**Background**

We supply pneumatic components to machine builders, who fit them to robot wrists and transfer arms. They need a small air-driven chuck gripper with two opposed jaws moving in one line. It must hold parts from outside or inside. Customers make their own fingers.

**Goals**

- Grip per jaw, 10 mm in front of the gripper's body: 150 N closing at 0.5 MPa and 217 N opening at 0.7 MPa.
- Travel: 4 mm per jaw, both jaws moving together, at up to 80 mm/s.
- Payload: 1.5 kg.
- Mass: under 0.4 kg.

**Constraints**

- Size: at most 55 mm across the jaw line, 70 mm along it with the jaws open, and 50 mm high, without fingers and fittings.
- Wrist: a 34 mm spigot standing 2 mm; four screws on a 44 mm circle, 30° either side of the line square to the jaws; two 4 mm dowels on the jaw line, on the same circle. Some customers fit M5 screws from behind the wrist plate, others M4 screws from the gripper's front.
- Fingers: two M4 screws 10 mm apart, a locating width of 8 mm, and a 3 mm cross key midway between the screws.
- Air: filtered, without oil, 0.3 to 0.7 MPa, through M5 fittings and the customer's valve and throttles.
- Switches: customers' magnetic switches, which slide into undercut grooves 4.7 mm wide at the mouth, 6 mm inside and 4.7 mm deep.
- Surroundings: indoor machines, 5 to 60 °C.
- Volume and cost: 1,500 a year, a middle-priced product.
- Maker: a precision machining shop. The volume carries one modest tool, not a set of press or forging tools. Assembly is by hand.

The designer's answer:

**What the grip and the wrist demand**

Both directions are working directions, so springs can't do one of them. At rest a 1.5 kg part weighs 14.7 N. Two jaws at 150 N and a finger friction of 0.2 hold 60 N, four times that. The wrist screws sit 22 mm from the axis and must be reachable from the front, so four straight channels through the full height are already taken.

**From air to jaws**

1. **One piston on the gripper's axis.** The alternative is two pistons lying along the jaw line, joined by racks and a pinion. Even without friction each needs 150 / 0.5 = 300 mm², a 19.5 mm bore. Side by side with 3 mm between them, they span 1.5 to 21 mm from the centre line. The front-fitted screws pass at 22 × cos 30° = 19 mm, through the bores. Stacked, they take 42 mm of the 50 mm height and leave too little for walls and jaws. A central cylinder stays inside the screw circle.

2. **A wedge that pushes and pulls.** A plain wedge only spreads the jaws. Bell cranks would work both ways, but add two levers and two pivots. I use a sliding head with two slanted T-slots, and a T-key on each jaw. The flat flanks carry load both ways and couple the jaws.

3. **Slope: 0.8 mm of jaw travel per millimetre of piston travel, 38.7° to the axis.** At 0.5 the piston would need 9.2 mm instead of 5.75 mm. That length is needed twice, in the cylinder and in the head's bore, so the 46 mm height would become 52.9 mm, over the limit. At 1.0 the frictionless grip would be half of 363 N, about 181 N, leaving only 17% for friction.

4. **Bore 32 mm, rod 10 mm.** Closing uses the rod side: π/4 × (32² − 10²) × 0.5 = 363 N, or 363 / 2 / 0.8 = 227 N per jaw without friction. The 150 N target needs 66% of that. A 25 mm bore gives 129 N before friction and fails. A 40 mm bore has a 20 mm radius, and the M5 threads start at 19.5 mm, so they would break into it. Opening at 0.7 MPa gives 563 N, or 352 N per jaw; 217 N needs 62%.

5. **Piston travel 5.75 mm.** Rated travel needs 4 / 0.8 = 5 mm. The key's 0.1 mm play and the 0.05 mm guide play cost about 0.17 mm at each jaw. From cylinder floor to retaining ring, the lengths of body, cap, piston and nut are held to ±0.05 mm each; with 0.06 mm for the ring and 0.025 mm for the anodising, they can take 4 × 0.05 + 0.06 + 0.025 = 0.285 mm from the piston, or 0.23 mm from the jaw. Another 0.05 mm of play in key and guide costs 0.10 mm, and 0.1° of slope 0.02 mm. At worst 5.75 × 0.8 − 0.17 − 0.23 − 0.10 − 0.02 = 4.08 mm remain; a travel of 5.25 mm would leave 3.68 mm.

**Keeping the jaws and wedge straight**

6. **Jaws in a T-slot in the body.** Each C45 jaw is 8 mm wide for the fingers, with a 13.7 mm flange bearing over about 15 mm. With 217 N acting 10 mm in front of the body, the lever to mid-flange is 19 mm. The finger's couple alone is 217 × 19 / 10 = 412 N at each end; the wedge's axial force offsets part of it. Over 7.5 mm and 4.3 mm of ledge width it peaks at 2 × 412 / (7.5 × 4.3) = 26 MPa. Hardened, ground steel runs on hard-anodised aluminium here; a life test must show whether the guide needs inserts.

7. **The key sets the jaw's inner end.** At 0.7 MPa closing, each slot presses its key with 508 / 2 / sin 38.7° = 407 N. A closed jaw has 3.73 mm of hold along the slope. Its two 1.8 mm wings bear at 407 / (2 × 1.8 × 3.73) = 30 MPa and bend at about 85 MPa. If one jaw is blocked alone, these and the guide's pressure double, to about 170 MPa in the key and 52 MPa on the guide. Yield is about 340 MPa for C45 even before hardening, and 240 MPa for 6061-T6.

8. **Side load goes to the rod, not the piston.** One blocked jaw can take the whole thrust: 563 / 0.8 = 704 N sideways without friction. The wedge head runs in a 24 mm bore and its shank on two 10 mm lands. If the lands took it all, they would see 704 / (10 × 3.85) = 18 MPa on average. The piston has 0.15 mm of room all round, so only its seal touches the cylinder wall. Head and rod are one piece of hardened 420 stainless.

**Keeping air in and switches outside**

9. **A blind piston thread.** The rod screws into the piston without breaking through, so no leak path joins the chambers. Three NBR O-rings suffice, for piston, rod and cap, each squeezed about 18 to 21%.

10. **Magnet between two discs.** A nut on the piston traps a bonded ring magnet with 0.2 mm of axial room, so clamping never loads it. Four grooves take the switches. Nothing inside needs a wire.

11. **Air passages clear of the seals.** Both M5 ports share one flat. The rear 1.2 mm drilling opens 3.4 mm beyond the piston seal's groove at its rearmost. The front one rises through the cylinder floor. At 100 mm/s of piston speed the drilling passes 80 cm³/s, at about 71 m/s. One cycle fills (804 + 726) × 5.75 = 8.8 cm³.

12. **Cap held by a retaining ring.** The 0.7 MPa load on it is 563 N. A screwed cap would need more holes between the cylinder and the mounting screws.

**What 1,500 a year pays for**

13. **One extrusion die, for the body.** Milling four undercut grooves per body means 6,000 long cuts a year. The die gives grooves, flats and crowned sides at once. Aluminium also follows from the mass limit: the body is about 52 cm³, and in steel would weigh 52 × 7.85 = 408 g alone.

14. **The other pieces we make are cut from stock.** Forging or press tools would not pay.

**Making**

- Body: 6061-T6 extrusion, sawn, turned from both ends, milled, drilled, tapped, hard anodised 25 µm. Threads are tapped 7G, because the coat closes them to 6H. For the same reason the recess is turned to 34.025 mm and the dowel holes are reamed to 4.025 mm, with a special reamer; cut at 34 and 4 mm, they would end 0.025 mm too small.
- Master jaws: C45, milled, hardened, ground where they slide and locate, blackened.
- Wedge rod: 420 stainless, turned, slots milled to size, air-hardened; rod and head ground in one holding.
- Piston, nut and cap: 6061-T6, turned.
- Centre cover: 2 mm 304 sheet, laser-cut and countersunk.
- Bought: O-rings, magnet, retaining ring, M2.5 screws, label.

**Assembly and service**

1. Grease the body and fit the rod seal.
2. Slide in both jaws, 7.4 mm short of closed.
3. Push the wedge rod in from the front, clocked by two pin holes. Its slots take the keys' tapered tips and draw the jaws home.
4. Fit seal, magnet and nut to the piston, the nut with high-strength locking compound.
5. Screw this group onto the rod to 2 N m with medium-strength compound, holding the wedge by its pin holes so the keys take no torque. The preload is about 2 / (0.2 × 0.006) = 1,670 N, 3.3 times the 508 N pull.
6. Fit cap and gasket, retaining ring, centre cover and screws, then the label.
7. For service, unload the jaws, shut off the air and empty both chambers through the check valve's two hand vents. Then remove the cover to regrease the wedge with MoS2 grease; remove ring and cap to reach the piston.

**Check against the brief**

- Grip, 150 N closing and 217 N opening: to be tested. With fresh grease I estimate 153 to 164 N closing at 0.5 MPa. If that falls short, the slope must drop to 0.7: 363 / 2 / 0.7 = 259 N before friction, at about 47.6 mm height.
- Travel 4 mm per jaw: to be tested. Nominal sizes give 5.75 × 0.8 − 0.17 = 4.43 mm after play, and the tolerances leave 4.08 mm at worst.
- Jaw speed 80 mm/s: to be tested; piston speed 100 mm/s × 0.8.
- Payload 1.5 kg: to be tested with the grip. At rest, the target grip holds four times the weight; fast moves need the customer's own sum.
- Size: met, 49 mm across, 61.2 mm along with jaws open, 46 mm high.
- Mass under 0.4 kg: met. The budget is 320 g and the pieces add up to about 240 g.
- Wrist screws in both directions, fingers, fittings and switch grooves: met, with M5 threads on the 44 mm circle whose 4.3 mm holes pass M4, two M4 threads 10 mm apart, 8 mm jaws, 3 mm keyways, M5 ports, and grooves of 4.7, 6 and 4.7 mm. Spigot height: met, 2 mm in a 2.25 mm recess. Fit on the wrist's spigot and dowels: to be tested. The anodising closes the recess and the dowel holes by about 0.025 mm, to 34.025 − 0.025 = 34 mm and 4.025 − 0.025 = 4 mm. Switching points: to be tested.
- Air without oil: seals and slides are greased for it; how long the grease lasts is to be tested. Smooth running at 0.3 MPa and tightness at 0.7 MPa: to be tested.
- 5 to 60 °C: to be tested.
- Tooling: met, one die where one tool is allowed. Shop hours for 1,500 a year and middle price: to be worked out before release.

Trade-offs, with what each leaves open:

- Grip depends on grease. Merely oiled, I estimate 120 N closing at 0.5 MPa, which misses the target. The instructions must set a regreasing interval, still to be found by a life test.
- The wedge doesn't lock, so losing air loses the part. The gripper's instructions therefore demand a double pilot-operated check valve with a hand vent for each chamber, in the customer's air lines close to the ports; it adds to the customer's cost, which the buyer has yet to agree to, and how long it holds the part must be tested.
- The jaws have no wipers, so chips can enter. The buyer must say whether chips are expected; if so, wipers must be added.
- Longer fingers reduce grip through guide friction. The instructions need a table of grip against finger length, not yet worked out.

design.py (build123d, millimetres) builds the pieces and their assembly, and ends with product, the parts list, where each made piece names the folder of its shop programs. Its other words: bodies: what moves as one, the first standing still; joins: how the copies of a body hold; joints: a tree, each at 0 in the pose drawn; flexible: thin and springy; stops: copies that meet at the end of a range; loops: pins that close a linkage; order: each copy with the way it comes from, and how far; show: about six seconds of the product at work; stands: false if it is held, hung or bolted down; mounted: what a wall, door or bench holds; along: threaded on before the wire is fixed; yearly: how many are made in a year; spec: the ratings, loads, sizes and flows of such a product; aside: pushed off its place meanwhile; drives: what moves each axis; tools: tool points with their payload.

FILE: design.py
"""Two-direction pneumatic chuck, 32 mm bore, double acting: one piston drives two jaws through a T-key wedge."""
from math import atan, cos, degrees, pi, radians, sin, tan

from build123d import *


# Drive: bore, rod and strokes of this size
BORE = 32
ROD_D = 10
JAW_STROKE = 4  # rated
RATIO = 0.8  # of a jaw's travel to the piston's
LOST_TRAVEL = 0.75  # of the piston: takes up the play of keys and guides, and the tolerances from cylinder floor to retaining ring
STROKE = JAW_STROKE / RATIO + LOST_TRAVEL
JAW_TRAVEL = RATIO * STROKE  # with that play
SLOPE = degrees(atan(RATIO))  # of the wedge, to the axis
PRESSURE, TOP_PRESSURE = 0.5, 0.7  # MPa
GRIP, TOP_GRIP, FINGER_L = 150, 217, 10  # N a jaw, closing at the first pressure and opening at the second, at that finger length
EDGE = 0.3  # broken edges and lead-ins
THREAD_LEAD = 0.15  # countersink beyond a thread's major diameter
POINT = 140  # drill point

# Guides of the jaws, the wedge head and the rod. Sizes are as cut; the hard anodising grows half its thickness out of each face
COAT_UM = 25
COAT_ROOM = COAT_UM / 1000
RUN_PLAY = 0.05  # left after anodising
GUIDE_PLAY = RUN_PLAY + COAT_ROOM
TAP_CLASS = "7G"  # the body's threads are tapped over size, and the anodising closes them to 6H

# Grease, put on at assembly and again at service; the air needs no oil:
# lithium soap grease NLGI 2 with MoS2 on the keys, the T-slots and the wedge head (friction 0.08 to 0.10, which the rated grip needs),
# and plain lithium soap grease NLGI 2 on the three NBR seals, the rod and the cylinder.

# Body: heights from its front face, jaw line along y
BODY_H = 43
BODY_D = 54
GUIDE_D, GUIDE_H = 60, 14.5  # the jaw end keeps the full extruded section
LEDGE_R = 1
RIM_EDGE = 0.25
FLATS = 50  # across the four flats
FLAT_ANGLE = 45
WAIST, WAIST_R = 49, 38  # across the two crowned sides
SWITCH_MOUTH, SWITCH_W, SWITCH_DEPTH = 4.7, 6, 4.7  # undercut grooves for the switches
SWITCH_LIP, SWITCH_SIDE, SWITCH_R = 0.9, 2.4, 0.4
SWITCH_SHIFT = 4.4  # of the two grooves in the flats, toward the jaw line
JAW_W = 8  # fingers locate on this width, +0/-0.015
NECK_W, NECK_H = JAW_W + GUIDE_PLAY, 7  # T-slot
SLOT_W, SLOT_H = 14, 4
SLOT_EDGE = 0.6  # clears the root of the jaw's flange
SLOT_ROOF = NECK_H + SLOT_H
POCKET_D, POCKET_H = 24, 13.1  # bore that guides the wedge head
FLOOR = 20.25  # of the cylinder
ROD_LEAD = 0.8  # of the rod guide; the rod's neck stays short of its land
ROD_GROOVE_D, ROD_GROOVE_W, ROD_GROOVE_LIP = 13, 2.5, 0.8  # JIS B 2401 P10 gland, behind the land
ROD_GROOVE_Z = FLOOR - ROD_GROOVE_LIP - ROD_GROOVE_W / 2
WRIST_D, RECESS_DEPTH, RECESS_LEAD = 34, 2.25, 0.5  # locates on the wrist's 34 mm spigot
RECESS_D = WRIST_D + COAT_ROOM  # the anodising closes it to size
RING_GROOVE_D, RING_GROOVE_W = 35.7, 1.35  # JIS B 2804 groove for a 34 mm bore
CAP_SEAT = 38
BORE_LEAD, LEAD_ANGLE = 0.7, 30  # for the seals
MOUNT_PCD, MOUNT_ANGLE = 44, 30  # wrist face: 4 x M5 from the rear, or 4 x M4 through from the front
MOUNT_M, MOUNT_DEPTH, MOUNT_DRILL = 5, 10, 4.3  # the drill is also ISO 273 close clearance for M4
NOTCH_W, NOTCH_H = 8, 6  # for ISO 4762 M4 heads
DOWEL_D, DOWEL_DEPTH, DOWEL_DRILL, DOWEL_DRILL_DEPTH = 4 + COAT_ROOM, 4, 3.8, 4.6  # H7 once anodised, for ISO 2338 4 mm dowels
PORT_M, PORT_DEPTH, PORT_DRILL, PORT_DRILL_DEPTH = 5, 5, 4.2, 6.5  # M5 x 0.8 air fittings
PORT_REAR, PORT_PITCH, PORT_SHIFT = 9, 16, 2
PORT_FACING = 180 + FLAT_ANGLE
PORTS = [BODY_H - PORT_REAR, BODY_H - PORT_REAR - PORT_PITCH]  # opening, closing
AIRWAY_D, AIRWAY_DEPTH = 1.2, 11
RISER_D, RISER_DEPTH = 2.5, 3.8  # from the floor down to the closing airway

# Centre cover
COVER_W, COVER_L, COVER_T, COVER_CORNER = 28, 32, 2, 5
COVER_PLAY = 0.2  # all round, in its seat
COVER_GAP, COVER_R = 0.6, 1  # round the jaws
SCREW_PCD, SCREW_ANGLE = 29, 50
SCREW_M, SCREW_L, SCREW_HEAD, SCREW_CLEAR = 2.5, 6, 5.6, 2.9
SCREW_TAP_DEPTH, SCREW_DRILL, SCREW_DRILL_DEPTH = 5, 2.05, 6.4

# Master jaw: origin in the middle of the finger face, +y outward
JAW_PROUD = 3
JAW_INNER, JAW_L = 8, 18  # finger face of the closed jaw, from the axis
JAW_MID = JAW_INNER + JAW_L / 2
JAW_EDGE = 0.5
ROOT_R = 0.5  # of its key, its step and its grease pocket
FLANGE_W, FLANGE_R = 13.7, 0.7
FLANGE_LOW = JAW_PROUD + NECK_H + GUIDE_PLAY / 2
JAW_H = JAW_PROUD + SLOT_ROOF - GUIDE_PLAY / 2
FLANGE_LEAD = 0.6  # under its inner end
NOSE_L, NOSE_GAP = 7.5, 0.3  # reaches in over the cover
NOSE_LOW = JAW_PROUD + COVER_T + NOSE_GAP
NOSE_END = -JAW_L / 2 - NOSE_L
NOSE_TIP_W, NOSE_LEAD = 6, 2  # leads the nose into the body's slot and the key into the wedge
GREASE_L, GREASE_W, GREASE_DEPTH, GREASE_Y = 10, 3, 0.6, 2  # grease pocket in its back, always under the slot's roof
KEYWAY_W, KEYWAY_DEPTH = 3, 2  # for the finger's cross key, +0.03/0
FINGER_M, FINGER_PITCH, FINGER_DEPTH = 4, 10, 8  # finger screws
FINGER_DRILL, FINGER_DRILL_DEPTH = 3.3, 10

# Wedge: a slanted T-slot in each side of the head, a T-key on each jaw. Depths square to the slope, from the slot's floor
WEDGE_FOOT = 2.7  # that floor's distance from the axis at the wedge's tip
TEE_W, TEE_T = 8, 2.5
THROAT_W, LIP_T = 4, 2.5
KEY_W, KEY_NECK, KEY_GAP = 7.6, 2.8, 3.2  # the grooves behind the key are open to the sides
KEY_PLAY = 0.05  # on each flank: the key is ground, the slot stays as milled and hardened
KEY_BACK = TEE_T - KEY_PLAY
WEDGE_D, WEDGE_H = POCKET_D - GUIDE_PLAY, 4.75
WEDGE_Z = NOSE_LOW + STROKE  # its tip with the jaws closed
HOLD_D, HOLD_DEPTH, HOLD_PCD = 3, 3, 16  # two pins clock the rod as it goes in, and hold it while the piston is tightened
ENTRY_PLAY = 1  # the keys' tapered tips find the slots within that much, either way
ENTRY = RATIO * (STROKE + WEDGE_H) - ENTRY_PLAY  # where the jaws wait for the wedge, out from closed

# Wedge rod: its stud
ROD_FIT_D = ROD_D - GUIDE_PLAY
ROD_NECK_D, ROD_NECK_L = 9.4, 1  # run-out for the grinding wheel
ROD_TIP = 0.5  # leads it through its seal
STUD_M, STUD_PITCH, STUD_L, STUD_LEAD = 6, 0.75, 6.8, 0.5
RELIEF_D, RELIEF_L = 4.9, 1.2

# Piston: its thread for the rod is blind, so that no way leads through it from one chamber to the other
PISTON_Z = JAW_PROUD + FLOOR + STROKE
PISTON_D, PISTON_H = 31.7, 5  # only its seal touches the bore: head and rod take the side loads
STOP_D, STOP_H = 18, 0.3  # lands on the floor and leaves the airway open
PILOT_PLAY, PILOT_DEPTH, PILOT_LEAD = 0.03, 1.2, 0.2
PILOT_D = ROD_FIT_D + PILOT_PLAY
SOCKET_DEPTH, SOCKET_DRILL_DEPTH = 9.2, 10.4
SEAL_GROOVE_D, SEAL_GROOVE_W = 28.7, 2.7
SEAL_GROOVE_Z = (STOP_H + PISTON_H) / 2
SPINDLE_M, SPINDLE_PITCH, SPINDLE_TOP, SPINDLE_LEAD = 12, 1, 11.4, 0.7  # carries the nut
SPINDLE_RELIEF_D, SPINDLE_RELIEF_L = 10.6, 1.5
SHOULDER = PISTON_Z + PILOT_DEPTH - WEDGE_Z  # of the rod, from the wedge's tip
ROD_L = SHOULDER + STUD_L

# Piston nut
MAGNET_D, MAGNET_BORE, MAGNET_H, MAGNET_PLAY = 31, 21, 3, 0.2  # the nut bears on the piston, never on the magnet
HUB_D, NUT_D, NUT_FLANGE = 20.8, 26, 3
BOSS_D, BOSS_H = 22, 0.3  # lands on the cap and leaves the airway open
HUB_H = MAGNET_H + MAGNET_PLAY
NUT_BACK = HUB_H + NUT_FLANGE
NUT_H = NUT_BACK + BOSS_H
NUT_Z = PISTON_Z + PISTON_H
SPANNER_D, SPANNER_DEPTH, SPANNER_PCD = 2.5, 2.5, 17

# Rear cap: heights from its inner face. Air and piston hold it against the retaining ring; its seat is only a stop for fitting
CAP_ROOM_D, CAP_ROOM_H = 27, 3  # takes the nut
CAP_Z = NUT_Z + NUT_H - CAP_ROOM_H
RING_T = 1.2
CAP_H = JAW_PROUD + BODY_H - RECESS_DEPTH - RING_T - CAP_Z
CAP_D, SPIGOT_D, CAP_PLAY = 33.9, 31.9, 0.2  # the play lets the ring enter its groove
CAP_SHOULDER = JAW_PROUD + CAP_SEAT + CAP_PLAY - CAP_Z
CAP_FLANGE = CAP_H - CAP_SHOULDER
GASKET_GROOVE_D, GASKET_GROOVE_W = 29.6, 2
GASKET_Z = CAP_SHOULDER - CAP_PLAY - BORE_LEAD - GASKET_GROOVE_W / 2

# Bought parts
PISTON_SEAL, ROD_SEAL, CAP_GASKET = (28.5, 2), (9.8, 1.9), (29.5, 1.5)  # bore and cord
RING_BORE, RING_OFFSET = 30.2, 0.75  # JIS B 2804 internal ring, as fitted
RING_GAP, RING_FACING = 32, 275  # degrees; the gap lets pliers close it enough to pass the recess
LUG_D, LUG_HOLE, LUG_PCD, LUG_ANGLE = 5, 2.5, 29.7, 25
LABEL_W, LABEL_H, LABEL_T, LABEL_R, LABEL_Z, LABEL_TURN = 12, 21, 0.1, 0.8, 30, -3


def crosswise(pcd, angle):
    """Four places on a circle, that angle to each side of the x axis."""
    return [(pcd / 2 * cos(radians(a)), pcd / 2 * sin(radians(a))) for a in (angle, 180 - angle, 180 + angle, -angle)]


MOUNT_HOLES = crosswise(MOUNT_PCD, MOUNT_ANGLE)
SCREW_HOLES = crosswise(SCREW_PCD, SCREW_ANGLE)
DOWEL_HOLES = [(0, MOUNT_PCD / 2), (0, -MOUNT_PCD / 2)]
FINGER_HOLES = [(0, -FINGER_PITCH / 2), (0, FINGER_PITCH / 2)]
SPANNER_HOLES = [(SPANNER_PCD / 2, 0), (-SPANNER_PCD / 2, 0)]
HOLD_HOLES = [(HOLD_PCD / 2, 0), (-HOLD_PCD / 2, 0)]
PORT_FLAT = Plane(Plane.YZ.rotated((0, 0, PORT_FACING)).offset(FLATS / 2).location * Pos(PORT_SHIFT, 0))
RISER = PORT_FLAT.from_local_coords((0, FLOOR, -AIRWAY_DEPTH))
JAW_FOOT = (WEDGE_FOOT - JAW_MID, WEDGE_Z)  # the floor of the wedge's slot in the jaw's own y and z
FLANGE_END = JAW_FOOT[0] + (KEY_BACK + KEY_GAP) / cos(radians(SLOPE)) + (FLANGE_LOW - WEDGE_Z) * RATIO
NOSE_PLAN = [(NOSE_TIP_W / 2, NOSE_END), (KEY_W / 2, NOSE_END + NOSE_LEAD), (KEY_W / 2, -JAW_L / 2 - NOSE_LEAD), (JAW_W / 2, -JAW_L / 2)]


def slant(y, z):
    """The plane across a wedge key, through (0, y, z): its x is the width, its y the depth away from the axis."""
    return Plane(origin=(0, y, z), x_dir=(1, 0, 0), z_dir=(0, sin(radians(SLOPE)), cos(radians(SLOPE))))


def point_length(d):
    return d / 2 / tan(radians(POINT / 2))


def drilled(d, depth, sized=None, lead=0.0, pointed=True):
    """A hole from z = 0 downward, with its tapped or reamed length (size, depth) and its lead-in."""
    r = (sized[0] if sized else d) / 2
    outline = [(0, 0), (r + lead, 0)] + [(r, -lead)] * bool(lead)
    if sized:
        outline += [(r, -sized[1]), (d / 2, -sized[1])]
    outline += [(d / 2, -depth), (0, -depth - point_length(d) * pointed)]
    with BuildPart(mode=Mode.PRIVATE) as hole:
        with BuildSketch(Plane.XZ):
            Polygon(*outline, align=None)
        revolve(axis=Axis.Z)
    return hole.part


def rim(part, d, z):
    """The round edge of that diameter at that height."""
    return [e for e in part.edges().filter_by(GeomType.CIRCLE) if abs(2 * e.radius - d) < 1e-3 and abs(e.arc_center.Z - z) < 1e-3]


def body_section():
    """The extruded profile."""
    with BuildSketch() as groove:
        Polygon((1, 0), (1, SWITCH_MOUTH / 2), (-SWITCH_LIP, SWITCH_MOUTH / 2), (SWITCH_SIDE - SWITCH_DEPTH, SWITCH_W / 2),
                (-SWITCH_DEPTH, SWITCH_W / 2), (-SWITCH_DEPTH, 0), align=None)
        mirror(about=Plane.XZ)
    with BuildSketch() as section:
        Circle(GUIDE_D / 2)
        Rectangle(FLATS, FLATS, rotation=FLAT_ANGLE, mode=Mode.INTERSECT)
        for side in (1, -1):
            with Locations((side * (WAIST / 2 - WAIST_R), 0)):
                Circle(WAIST_R, mode=Mode.INTERSECT)
        corners = [Vector(v) for v in section.vertices()]
        with PolarLocations(WAIST / 2, 2):
            add(groove.sketch, mode=Mode.SUBTRACT)
        with Locations(Rot(Z=FLAT_ANGLE) * Pos(FLATS / 2, SWITCH_SHIFT), Rot(Z=180 - FLAT_ANGLE) * Pos(FLATS / 2, -SWITCH_SHIFT)):
            add(groove.sketch, mode=Mode.SUBTRACT)
        fillet([v for v in section.vertices() if all((Vector(v) - c).length > EDGE for c in corners)], SWITCH_R)
    return section.sketch


def make_body():
    section = body_section()
    mount_hole = drilled(MOUNT_DRILL, BODY_H, (MOUNT_M, MOUNT_DEPTH), THREAD_LEAD)
    dowel_hole = drilled(DOWEL_DRILL, DOWEL_DRILL_DEPTH, (DOWEL_D, DOWEL_DEPTH), EDGE)
    screw_hole = drilled(SCREW_DRILL, SCREW_DRILL_DEPTH, (SCREW_M, SCREW_TAP_DEPTH))
    port = drilled(PORT_DRILL, PORT_DRILL_DEPTH, (PORT_M, PORT_DEPTH), THREAD_LEAD, pointed=False)
    airway, riser = drilled(AIRWAY_D, AIRWAY_DEPTH), drilled(RISER_D, RISER_DEPTH)
    with BuildPart() as body:
        extrude(section, BODY_H)
        # The cylinder end is turned down to a ledge
        with BuildSketch(Plane.XZ) as waste:
            with Locations((BODY_D / 2, GUIDE_H)):
                Rectangle(GUIDE_D - BODY_D, BODY_H, align=Align.MIN)
            fillet(waste.vertices().group_by(Axis.X)[0].sort_by(Axis.Y)[0], LEDGE_R)
        revolve(axis=Axis.Z, mode=Mode.SUBTRACT)
        chamfer(body.faces().sort_by(Axis.Z)[-1].edges(), RIM_EDGE)
        # Recess, ring groove, cap seat, cylinder, rod guide with its gland, and the wedge head's bore
        with BuildSketch(Plane.XZ):
            Polygon((0, BODY_H), (RECESS_D / 2 + RECESS_LEAD, BODY_H), (RECESS_D / 2, BODY_H - RECESS_LEAD), (RECESS_D / 2, CAP_SEAT),
                    (BORE / 2 + BORE_LEAD * tan(radians(LEAD_ANGLE)), CAP_SEAT), (BORE / 2, CAP_SEAT - BORE_LEAD), (BORE / 2, FLOOR),
                    (ROD_D / 2, FLOOR), (ROD_D / 2, POCKET_H + ROD_LEAD), (ROD_D / 2 + ROD_LEAD * tan(radians(LEAD_ANGLE)), POCKET_H),
                    (POCKET_D / 2, POCKET_H), (POCKET_D / 2, COVER_T + EDGE), (POCKET_D / 2 + EDGE, COVER_T), (0, COVER_T), align=None)
            with Locations((0, BODY_H - RECESS_DEPTH)):
                Rectangle(RING_GROOVE_D / 2, RING_GROOVE_W, align=(Align.MIN, Align.MAX))
            with Locations((0, ROD_GROOVE_Z)):
                Rectangle(ROD_GROOVE_D / 2, ROD_GROOVE_W, align=(Align.MIN, Align.CENTER))
        revolve(axis=Axis.Z, mode=Mode.SUBTRACT)
        # T-slot and the cover's seat
        with BuildSketch(Plane.XZ) as slot:
            Rectangle(NECK_W, SLOT_ROOF, align=(Align.CENTER, Align.MIN))
            with Locations((0, NECK_H)):
                Rectangle(SLOT_W, SLOT_H, align=(Align.CENTER, Align.MIN))
            chamfer(slot.vertices().group_by(Axis.Y)[1].sort_by(Axis.X)[1:3], SLOT_EDGE)
        extrude(amount=GUIDE_D, both=True, mode=Mode.SUBTRACT)
        with BuildSketch():
            RectangleRounded(COVER_W + 2 * COVER_PLAY, COVER_L + 2 * COVER_PLAY, COVER_CORNER + COVER_PLAY)
        extrude(amount=COVER_T, mode=Mode.SUBTRACT)
        # Notches for the bolt heads
        with BuildSketch():
            for x, y in MOUNT_HOLES:
                out = Vector(x, y).normalized()
                SlotCenterPoint(Vector(x, y) + out * NOTCH_W, (x, y), NOTCH_W)
        extrude(amount=NOTCH_H, mode=Mode.SUBTRACT)
        # Mounting, dowel and cover holes
        with Locations(*[(x, y, BODY_H) for x, y in MOUNT_HOLES]):
            add(mount_hole, mode=Mode.SUBTRACT)
        with Locations(*[(x, y, BODY_H) for x, y in DOWEL_HOLES]):
            add(dowel_hole, mode=Mode.SUBTRACT)
        with Locations(*[Location((x, y, COVER_T), (180, 0, 0)) for x, y in SCREW_HOLES]):
            add(screw_hole, mode=Mode.SUBTRACT)
        # Air ports
        with Locations(*[PORT_FLAT.location * Pos(0, z) for z in PORTS]):
            add(port, mode=Mode.SUBTRACT)
            add(airway, mode=Mode.SUBTRACT)
        with Locations(RISER):
            add(riser, mode=Mode.SUBTRACT)
    return body.part


def make_master_jaw():
    finger_hole = drilled(FINGER_DRILL, FINGER_DRILL_DEPTH, (FINGER_M, FINGER_DEPTH), THREAD_LEAD)
    with BuildPart() as jaw:
        with BuildSketch(Plane.XZ.offset(-JAW_L / 2)) as tee:
            Rectangle(JAW_W, JAW_H, align=(Align.CENTER, Align.MIN))
            with Locations((0, FLANGE_LOW)):
                Rectangle(FLANGE_W, JAW_H - FLANGE_LOW, align=(Align.CENTER, Align.MIN))
            fillet(tee.vertices().group_by(Axis.Y)[1].sort_by(Axis.X)[1:3], FLANGE_R)
            chamfer(tee.vertices().group_by(Axis.Y)[0], JAW_EDGE)
        extrude(amount=JAW_L + NOSE_L)
        # Step for the centre cover, and the finger's keyway
        with BuildSketch(Plane.YZ) as step:
            with Locations((-JAW_L / 2, 0)):
                Rectangle(NOSE_L, NOSE_LOW, align=(Align.MAX, Align.MIN))
            fillet(step.vertices().group_by(Axis.X)[-1].sort_by(Axis.Y)[-1], ROOT_R)
            Rectangle(KEYWAY_W, KEYWAY_DEPTH, align=(Align.CENTER, Align.MIN))
        extrude(amount=JAW_W, both=True, mode=Mode.SUBTRACT)
        # The nose narrows to the key's width and to its tip
        with BuildSketch():
            Polygon(*NOSE_PLAN[::-1], (JAW_W / 2, NOSE_END), align=None)
            mirror(about=Plane.YZ)
        extrude(amount=JAW_H, mode=Mode.SUBTRACT)
        # Slanted T-key, with an open groove in each side
        with BuildSketch(slant(*JAW_FOOT)) as waste:
            with Locations((0, KEY_BACK + KEY_GAP)):
                Rectangle(JAW_L, JAW_L, align=(Align.CENTER, Align.MAX))
            with Locations((0, KEY_PLAY)):
                Rectangle(KEY_W, KEY_BACK - KEY_PLAY, align=(Align.CENTER, Align.MIN), mode=Mode.SUBTRACT)
                Rectangle(KEY_NECK, JAW_L, align=(Align.CENTER, Align.MIN), mode=Mode.SUBTRACT)
            fillet(waste.vertices().filter_by(lambda v: abs(v.X) < THROAT_W / 2), ROOT_R)
        extrude(amount=JAW_L, both=True, mode=Mode.SUBTRACT)
        # Lead-in under the flange
        with BuildSketch(Plane.YZ.offset(JAW_W / 2 + FLANGE_R)):
            Polygon((FLANGE_END, FLANGE_LOW), (FLANGE_END + FLANGE_LEAD, FLANGE_LOW), (FLANGE_END, FLANGE_LOW + EDGE), align=None)
        lead = extrude(amount=JAW_W, mode=Mode.SUBTRACT)
        mirror(lead, Plane.YZ, mode=Mode.SUBTRACT)
        # Grease pocket
        with BuildSketch(Plane.XY.offset(JAW_H)):
            with Locations((0, GREASE_Y)):
                SlotOverall(GREASE_L, GREASE_W, rotation=90)
        extrude(amount=-GREASE_DEPTH, mode=Mode.SUBTRACT)
        fillet(jaw.faces().filter_by(Plane.XY).sort_by(Axis.Z)[-2].edges(), ROOT_R)
        with Locations(*[Location((x, y, 0), (180, 0, 0)) for x, y in FINGER_HOLES]):
            add(finger_hole, mode=Mode.SUBTRACT)
    return jaw.part


def make_wedge_rod():
    hold_hole = drilled(HOLD_D, HOLD_DEPTH, lead=EDGE)
    with BuildPart() as rod:
        with BuildSketch(Plane.XZ):
            for d, low, high in ((WEDGE_D, 0, WEDGE_H), (ROD_NECK_D, 0, SHOULDER - ROD_TIP), (RELIEF_D, 0, ROD_L), (STUD_M, SHOULDER + RELIEF_L, ROD_L)):
                with Locations((0, low)):
                    Rectangle(d / 2, high - low, align=Align.MIN)
            Polygon((0, WEDGE_H + ROD_NECK_L), (ROD_FIT_D / 2, WEDGE_H + ROD_NECK_L), (ROD_FIT_D / 2, SHOULDER - ROD_TIP),
                    (ROD_FIT_D / 2 - ROD_TIP * tan(radians(LEAD_ANGLE)), SHOULDER), (0, SHOULDER), align=None)
        revolve(axis=Axis.Z)
        chamfer(rim(rod, STUD_M, ROD_L), STUD_LEAD)
        chamfer(rim(rod, WEDGE_D, 0) + rim(rod, WEDGE_D, WEDGE_H), EDGE)
        # Two slanted faces, each with its T-slot
        with BuildSketch(slant(WEDGE_FOOT, 0)):
            Rectangle(TEE_W, TEE_T, align=(Align.CENTER, Align.MIN))
            Rectangle(THROAT_W, TEE_T + LIP_T, align=(Align.CENTER, Align.MIN))
            with Locations((0, TEE_T + LIP_T)):
                Rectangle(WEDGE_D, WEDGE_D, align=(Align.CENTER, Align.MIN))
        waste = extrude(amount=WEDGE_D / 2, both=True, mode=Mode.SUBTRACT)
        mirror(waste, Plane.XZ, mode=Mode.SUBTRACT)
        with Locations(*[Location((x, y, 0), (180, 0, 0)) for x, y in HOLD_HOLES]):
            add(hold_hole, mode=Mode.SUBTRACT)
    return rod.part


def make_piston():
    socket = drilled(STUD_M - STUD_PITCH, SOCKET_DRILL_DEPTH - PILOT_DEPTH, (STUD_M, SOCKET_DEPTH - PILOT_DEPTH), THREAD_LEAD, pointed=False)
    with BuildPart() as piston:
        with BuildSketch(Plane.XZ):
            Polygon((0, PILOT_DEPTH), (PILOT_D / 2, PILOT_DEPTH), (PILOT_D / 2, 0), (STOP_D / 2, 0), (STOP_D / 2 + STOP_H, STOP_H), (PISTON_D / 2, STOP_H),
                    (PISTON_D / 2, PISTON_H), (SPINDLE_M / 2, PISTON_H), (SPINDLE_M / 2, SPINDLE_TOP), (0, SPINDLE_TOP), align=None)
            with Locations((SEAL_GROOVE_D / 2, SEAL_GROOVE_Z)):
                Rectangle(PISTON_D, SEAL_GROOVE_W, align=(Align.MIN, Align.CENTER), mode=Mode.SUBTRACT)
            with Locations((SPINDLE_RELIEF_D / 2, PISTON_H)):
                Rectangle(SPINDLE_M, SPINDLE_RELIEF_L, align=Align.MIN, mode=Mode.SUBTRACT)
        revolve(axis=Axis.Z)
        chamfer(rim(piston, PISTON_D, STOP_H) + rim(piston, PISTON_D, PISTON_H), EDGE)
        chamfer(rim(piston, PILOT_D, 0), PILOT_LEAD)
        chamfer(rim(piston, SPINDLE_M, SPINDLE_TOP), SPINDLE_LEAD)
        with Locations(Location((0, 0, PILOT_DEPTH), (180, 0, 0))):
            add(socket, mode=Mode.SUBTRACT)
    return piston.part


def make_piston_nut():
    spanner_hole = drilled(SPANNER_D, SPANNER_DEPTH)
    with BuildPart() as nut:
        with BuildSketch(Plane.XZ):
            Polygon((SPINDLE_M / 2, 0), (HUB_D / 2, 0), (HUB_D / 2, HUB_H), (NUT_D / 2, HUB_H), (NUT_D / 2, NUT_BACK), (BOSS_D / 2 + BOSS_H, NUT_BACK),
                    (BOSS_D / 2, NUT_H), (SPINDLE_M / 2, NUT_H), align=None)
        revolve(axis=Axis.Z)
        chamfer(rim(nut, HUB_D, 0) + rim(nut, NUT_D, NUT_BACK) + rim(nut, SPINDLE_M, 0), EDGE)
        with Locations(*[(x, y, NUT_H) for x, y in SPANNER_HOLES]):
            add(spanner_hole, mode=Mode.SUBTRACT)
    return nut.part


def make_rear_cap():
    with BuildPart() as cap:
        with BuildSketch(Plane.XZ):
            Polygon((0, CAP_ROOM_H), (CAP_ROOM_D / 2, CAP_ROOM_H), (CAP_ROOM_D / 2, 0), (SPIGOT_D / 2, 0), (SPIGOT_D / 2, CAP_SHOULDER),
                    (CAP_D / 2, CAP_SHOULDER), (CAP_D / 2, CAP_H), (0, CAP_H), align=None)
            with Locations((GASKET_GROOVE_D / 2, GASKET_Z)):
                Rectangle(CAP_D, GASKET_GROOVE_W, align=(Align.MIN, Align.CENTER), mode=Mode.SUBTRACT)
        revolve(axis=Axis.Z)
        chamfer(rim(cap, CAP_ROOM_D, 0) + rim(cap, SPIGOT_D, 0) + rim(cap, CAP_D, CAP_SHOULDER) + rim(cap, CAP_D, CAP_H), EDGE)
    return cap.part


def cover_outline():
    with BuildSketch() as outline:
        RectangleRounded(COVER_W, COVER_L, COVER_CORNER)
        with PolarLocations(JAW_INNER - COVER_GAP, 2, start_angle=90):
            Rectangle(COVER_L, JAW_W + 2 * COVER_GAP, align=(Align.MIN, Align.CENTER), mode=Mode.SUBTRACT)
        fillet(outline.vertices().filter_by(lambda v: abs(v.X) < JAW_W and abs(v.Y) > JAW_INNER), COVER_R)
        fillet(outline.vertices().filter_by(lambda v: abs(v.Y) < JAW_INNER), COVER_R / 2)
    return outline.sketch


def make_centre_cover():
    outline = cover_outline()
    with BuildPart() as cover:
        extrude(outline, COVER_T)
        with Locations(*[Location((x, y, 0), (180, 0, 0)) for x, y in SCREW_HOLES]):
            CounterSinkHole(SCREW_CLEAR / 2, SCREW_HEAD / 2, counter_sink_angle=90)
    return cover.part


def make_cover_screw():
    head_h, tip, key, key_depth = (SCREW_HEAD - SCREW_M) / 2, 0.25, 1.5, 1.1
    with BuildPart() as screw:
        with BuildSketch(Plane.XZ):
            Polygon((0, 0), (0, -SCREW_L), (SCREW_M / 2 - tip, -SCREW_L), (SCREW_M / 2, tip - SCREW_L), (SCREW_M / 2, -head_h),
                    (SCREW_HEAD / 2, 0), align=None)
        revolve(axis=Axis.Z)
        with BuildSketch():
            RegularPolygon(key / 2, 6, major_radius=False)
        extrude(amount=-key_depth, mode=Mode.SUBTRACT)
    return screw.part


def o_ring(bore, cord):
    with BuildPart() as ring:
        Torus((bore + cord) / 2, cord / 2)
    return ring.part


def make_piston_seal():
    return o_ring(*PISTON_SEAL)


def make_rod_seal():
    return o_ring(*ROD_SEAL)


def make_cap_gasket():
    return o_ring(*CAP_GASKET)


def make_magnet():
    with BuildPart() as magnet:
        with BuildSketch():
            Circle(MAGNET_D / 2)
            Circle(MAGNET_BORE / 2, mode=Mode.SUBTRACT)
        extrude(amount=MAGNET_H)
        chamfer(magnet.edges().filter_by(GeomType.CIRCLE), EDGE)
    return magnet.part


def make_retaining_ring():
    """Its gap faces +x."""
    with BuildPart() as ring:
        with BuildSketch():
            Circle(RING_GROOVE_D / 2)
            with Locations((RING_OFFSET, 0)):
                Circle(RING_BORE / 2, mode=Mode.SUBTRACT)
            with PolarLocations(LUG_PCD / 2, 2, -LUG_ANGLE, 2 * LUG_ANGLE, endpoint=True):
                Circle(LUG_D / 2)
                Circle(LUG_HOLE / 2, mode=Mode.SUBTRACT)
            half_gap = RING_GROOVE_D * tan(radians(RING_GAP / 2))
            Polygon((0, 0), (RING_GROOVE_D, -half_gap), (RING_GROOVE_D, half_gap), align=None, mode=Mode.SUBTRACT)
        extrude(amount=RING_T)
    return ring.part


def make_label():
    """Blank film, curved to the body."""
    with BuildPart() as label:
        with BuildSketch(Plane.XZ):
            RectangleRounded(LABEL_W, LABEL_H, LABEL_R)
        extrude(amount=BODY_D)
        Cylinder(BODY_D / 2 + LABEL_T, BODY_H, mode=Mode.INTERSECT)
        Cylinder(BODY_D / 2, BODY_H, mode=Mode.SUBTRACT)
    return label.part


if __name__ == "__main__":
    jaw, screw = make_master_jaw(), make_cover_screw()
    assembly = Compound(children=[
        Location((0, 0, JAW_PROUD)) * make_body(),  # Body-1
        Location((0, -JAW_MID, 0), (0, 0, 180)) * jaw,  # Master jaw-1
        Location((0, JAW_MID, 0)) * jaw,  # Master jaw-2
        Location((0, 0, WEDGE_Z)) * make_wedge_rod(),  # Wedge rod-1
        Location((0, 0, JAW_PROUD + ROD_GROOVE_Z)) * make_rod_seal(),  # Rod seal-1
        Location((0, 0, PISTON_Z)) * make_piston(),  # Piston-1
        Location((0, 0, PISTON_Z + SEAL_GROOVE_Z)) * make_piston_seal(),  # Piston seal-1
        Location((0, 0, PISTON_Z + PISTON_H)) * make_magnet(),  # Magnet-1
        Location((0, 0, NUT_Z)) * make_piston_nut(),  # Piston nut-1
        Location((0, 0, CAP_Z)) * make_rear_cap(),  # Rear cap-1
        Location((0, 0, CAP_Z + GASKET_Z)) * make_cap_gasket(),  # Cap gasket-1
        Location((0, 0, CAP_Z + CAP_H), (0, 0, RING_FACING)) * make_retaining_ring(),  # Retaining ring-1
        Location((0, 0, JAW_PROUD)) * make_centre_cover(),  # Centre cover-1
        *[Location((x, y, JAW_PROUD), (180, 0, 0)) * screw for x, y in SCREW_HOLES],  # Cover screw
        Location((0, 0, JAW_PROUD + LABEL_Z), (0, 0, LABEL_TURN)) * make_label(),  # Label-1
    ])


def on_port(z, depth):
    """A point that deep behind the port flat, at that height of the body."""
    return list(PORT_FLAT.from_local_coords((0, JAW_PROUD + z, -depth)))


PULL_AREA = pi / 4 * (BORE**2 - ROD_D**2)
KEY_AT = (WEDGE_FOOT + TEE_T / 2 / cos(radians(SLOPE)) + RATIO * (JAW_H - WEDGE_Z) / 2, (JAW_H + WEDGE_Z) / 2)  # the middle of a closed jaw's hold in its slot
UP, DOWN = [0, 0, 1], [0, 0, -1]
SCREWS = [f"Cover screw-{k + 1}" for k in range(len(SCREW_HOLES))]

product = {
    "name": "Two-direction pneumatic chuck gripper, 32 mm bore",
    "yearly": 1500,
    "pieces": {
        "Body": {"folder": "body", "material": "aluminium 6061-T6", "finish": "#7c7d7f anodised aluminium"},
        "Master jaw": {"folder": "master_jaw", "material": "steel C45", "finish": "blackened steel"},
        "Wedge rod": {"folder": "wedge_rod", "material": "stainless steel 420", "finish": "stainless steel",
                      "threads": [{"male": True, "d": STUD_M, "pitch": STUD_PITCH, "from": [0, 0, SHOULDER + RELIEF_L], "to": [0, 0, ROD_L]}]},
        "Piston": {"folder": "piston", "material": "aluminium 6061-T6", "finish": "aluminium",
                   "threads": [{"male": False, "d": STUD_M, "pitch": STUD_PITCH, "from": [0, 0, PILOT_DEPTH], "to": [0, 0, SOCKET_DEPTH]},
                               {"male": True, "d": SPINDLE_M, "pitch": SPINDLE_PITCH, "from": [0, 0, PISTON_H + SPINDLE_RELIEF_L], "to": [0, 0, SPINDLE_TOP]}]},
        "Piston nut": {"folder": "piston_nut", "material": "aluminium 6061-T6", "finish": "aluminium",
                       "threads": [{"male": False, "d": SPINDLE_M, "pitch": SPINDLE_PITCH, "from": [0, 0, 0], "to": [0, 0, NUT_H]}]},
        "Rear cap": {"folder": "rear_cap", "material": "aluminium 6061-T6", "finish": "aluminium"},
        "Centre cover": {"folder": "centre_cover", "material": "stainless steel 304", "finish": "stainless steel"},
        "Cover screw": {"bought": f"ISO10642 M{SCREW_M}x{SCREW_L}", "material": "stainless steel 304", "finish": "stainless steel"},
        "Piston seal": {"bought": "ORING {}x{}".format(*PISTON_SEAL), "material": "rubber NBR"},
        "Rod seal": {"bought": "ORING {}x{}".format(*ROD_SEAL), "material": "rubber NBR"},
        "Cap gasket": {"bought": "ORING {}x{}".format(*CAP_GASKET), "material": "rubber NBR"},
        "Magnet": {"bought": f"bonded NdFeB ring magnet {MAGNET_D} x {MAGNET_BORE} x {MAGNET_H}", "material": "bonded NdFeB",
                   "finish": "dark grey plastic", "grams": 7.2},
        "Retaining ring": {"bought": f"internal circlip JIS B 2804 {WRIST_D} x {RING_T}", "material": "stainless spring steel 301",
                           "finish": "stainless steel", "grams": 2.7, "flexible": True},
        "Label": {"bought": f"self-adhesive polyester label {LABEL_W} x {LABEL_H}", "material": "PET", "finish": "#c9c9c9 plastic", "grams": 0.04,
                  "flexible": True},
    },
    "bodies": {
        "frame": ["Body-1"],
        "piston": ["Wedge rod-1", "Piston-1", "Piston seal-1", "Magnet-1", "Piston nut-1"],
        "jaw 1": ["Master jaw-1"],
        "jaw 2": ["Master jaw-2"],
    },
    "joins": [
        ["Label-1", "Body-1", "glue"],
        ["Retaining ring-1", "Body-1", "snap"],  # closed with pliers and let go into its groove
        ["Piston-1", "Wedge rod-1", "glue"],  # screwed down on the rod's shoulder to 2 N m, with activator and medium-strength locking compound
        ["Piston nut-1", "Piston-1", "glue"],  # screwed on with high-strength locking compound
        *[[screw, "Body-1", "glue"] for screw in SCREWS],  # screwed in with low-strength locking compound
    ],
    "joints": [
        {"name": "piston", "type": "slide", "on": "frame", "moves": "piston", "at": [0, 0, PISTON_Z], "axis": DOWN, "range": [0, STROKE]},
        {"name": "jaw 1", "type": "slide", "on": "frame", "moves": "jaw 1", "at": [0, -JAW_MID, FLANGE_LOW], "axis": [0, -1, 0], "range": [0, JAW_TRAVEL]},
        {"name": "jaw 2", "type": "slide", "on": "frame", "moves": "jaw 2", "at": [0, JAW_MID, FLANGE_LOW], "axis": [0, 1, 0], "range": [0, JAW_TRAVEL]},
    ],
    "loops": [{"between": [name, "piston"], "type": "slot", "at": [0, side * KEY_AT[0], KEY_AT[1]], "axis": [1, 0, 0],
               "along": [0, side * sin(radians(SLOPE)), cos(radians(SLOPE))]} for name, side in (("jaw 1", -1), ("jaw 2", 1))],
    "stops": [{"joint": "piston", "at": 0, "between": ["Piston nut-1", "Rear cap-1"]},
              {"joint": "piston", "at": STROKE, "between": ["Piston-1", "Body-1"]}],
    # Supply: filtered air at 0.3 to 0.7 MPa, 8.8 cm3 a cycle, from the user's 5/2 valve through a double pilot-operated check valve;
    # the rear port opens, the front port closes.
    # There is no wiring inside: optional switches in the four grooves read the magnet through the wall.
    # The forces are those of closing; opening gives a ninth more. The speed is the throttles' setting; the airways allow about twice that.
    "drives": [{"joint": "piston", "by": ["Body-1", "Piston-1"], "rated": round(PRESSURE * PULL_AREA), "peak": round(TOP_PRESSURE * PULL_AREA),
                "speed": 100, "brake": False}],
    "tools": [{"on": "Master jaw-1", "at": [0, -JAW_MID, 0], "payload_kg": 1.5}],
    "order": [
        {"put": ["Body-1"]},
        # Seals, rod guide and cylinder are greased; so are the T-slot, the keys, the jaws' pockets and the wedge head
        {"put": ["Rod seal-1"], "from": UP, "travel": 30},
        # Each jaw is left short of closed, at the wedge's entry, and stays there by itself in the level slot
        {"put": ["Master jaw-1"], "from": [0, -1, 0], "travel": 32},
        {"put": ["Master jaw-2"], "from": [0, 1, 0], "travel": 32},
        # The rod, clocked by its two holes, enters its guide; then its slots take the keys' tips and draw both jaws home as it goes on
        {"put": ["Wedge rod-1"], "from": DOWN, "travel": 38, "aside": {"Master jaw-1": [0, -ENTRY, 0], "Master jaw-2": [0, ENTRY, 0]}},
        {"group": "piston", "steps": [{"put": ["Piston-1"]}, {"put": ["Piston seal-1"], "from": UP, "travel": 12},
                                      {"put": ["Magnet-1"], "from": UP, "travel": 10}, {"put": ["Piston nut-1"], "from": UP, "travel": 10}]},
        # Screwed on by the nut's spanner holes, while the wedge is held by its own so that the keys take no torque
        {"put": ["@piston"], "from": UP, "travel": 22},
        {"group": "cap", "steps": [{"put": ["Rear cap-1"]}, {"put": ["Cap gasket-1"], "from": DOWN, "travel": 6}]},
        {"put": ["@cap"], "from": UP, "travel": 12},
        {"put": ["Retaining ring-1"], "from": UP, "travel": 6},
        {"put": ["Centre cover-1"], "from": DOWN, "travel": 8},
        {"put": SCREWS, "from": DOWN, "travel": 10},
        {"put": ["Label-1"], "from": [0, -1, 0], "travel": 8},
    ],
    "show": [{"move": {"piston": STROKE}, "seconds": 1.5}, {"move": {"piston": 0}, "seconds": 1.5},
             {"move": {"piston": STROKE}, "seconds": 1.5}, {"move": {"piston": 0}, "seconds": 1.5}],
    "stands": False,
    "mounted": ["Body-1"],
    "spec": {
        "size": [WAIST, GUIDE_D, JAW_PROUD + BODY_H],
        "grams": 320,
        "mates": [["Body-1", f"M{PORT_M}"], ["Body-1", f"PCD {MOUNT_PCD}"], ["Master jaw-1", f"M{FINGER_M}"]],
        "work": [{"drive": "piston", "by": "fluid", "out": "jaw 1", "travel": JAW_STROKE, "newtons": 2 * GRIP, "rated": round(PRESSURE * PULL_AREA)}],
        "loads": [{"in": "Body-1", "bar": 10 * TOP_PRESSURE},
                  {"on": "Master jaw-1", "newtons": TOP_GRIP, "way": [0, 1, 0], "at": [0, -JAW_MID, JAW_PROUD - FINGER_L]},
                  {"on": "Master jaw-2", "newtons": TOP_GRIP, "way": [0, -1, 0], "at": [0, JAW_MID, JAW_PROUD - FINGER_L]}],
        # Each port fills and vents its own side of the piston; the way ends in the chamber, and the valve is the user's
        "flows": [{"of": "air", "bar": 10 * TOP_PRESSURE, "in": on_port(z, 1), "out": on_port(chamber, AIRWAY_DEPTH), "open": {"piston": at}, "bore": 1}
                  for z, chamber, at in zip(PORTS, (PORTS[0], FLOOR + STROKE / 2), (STROKE, 0))],
    },
}
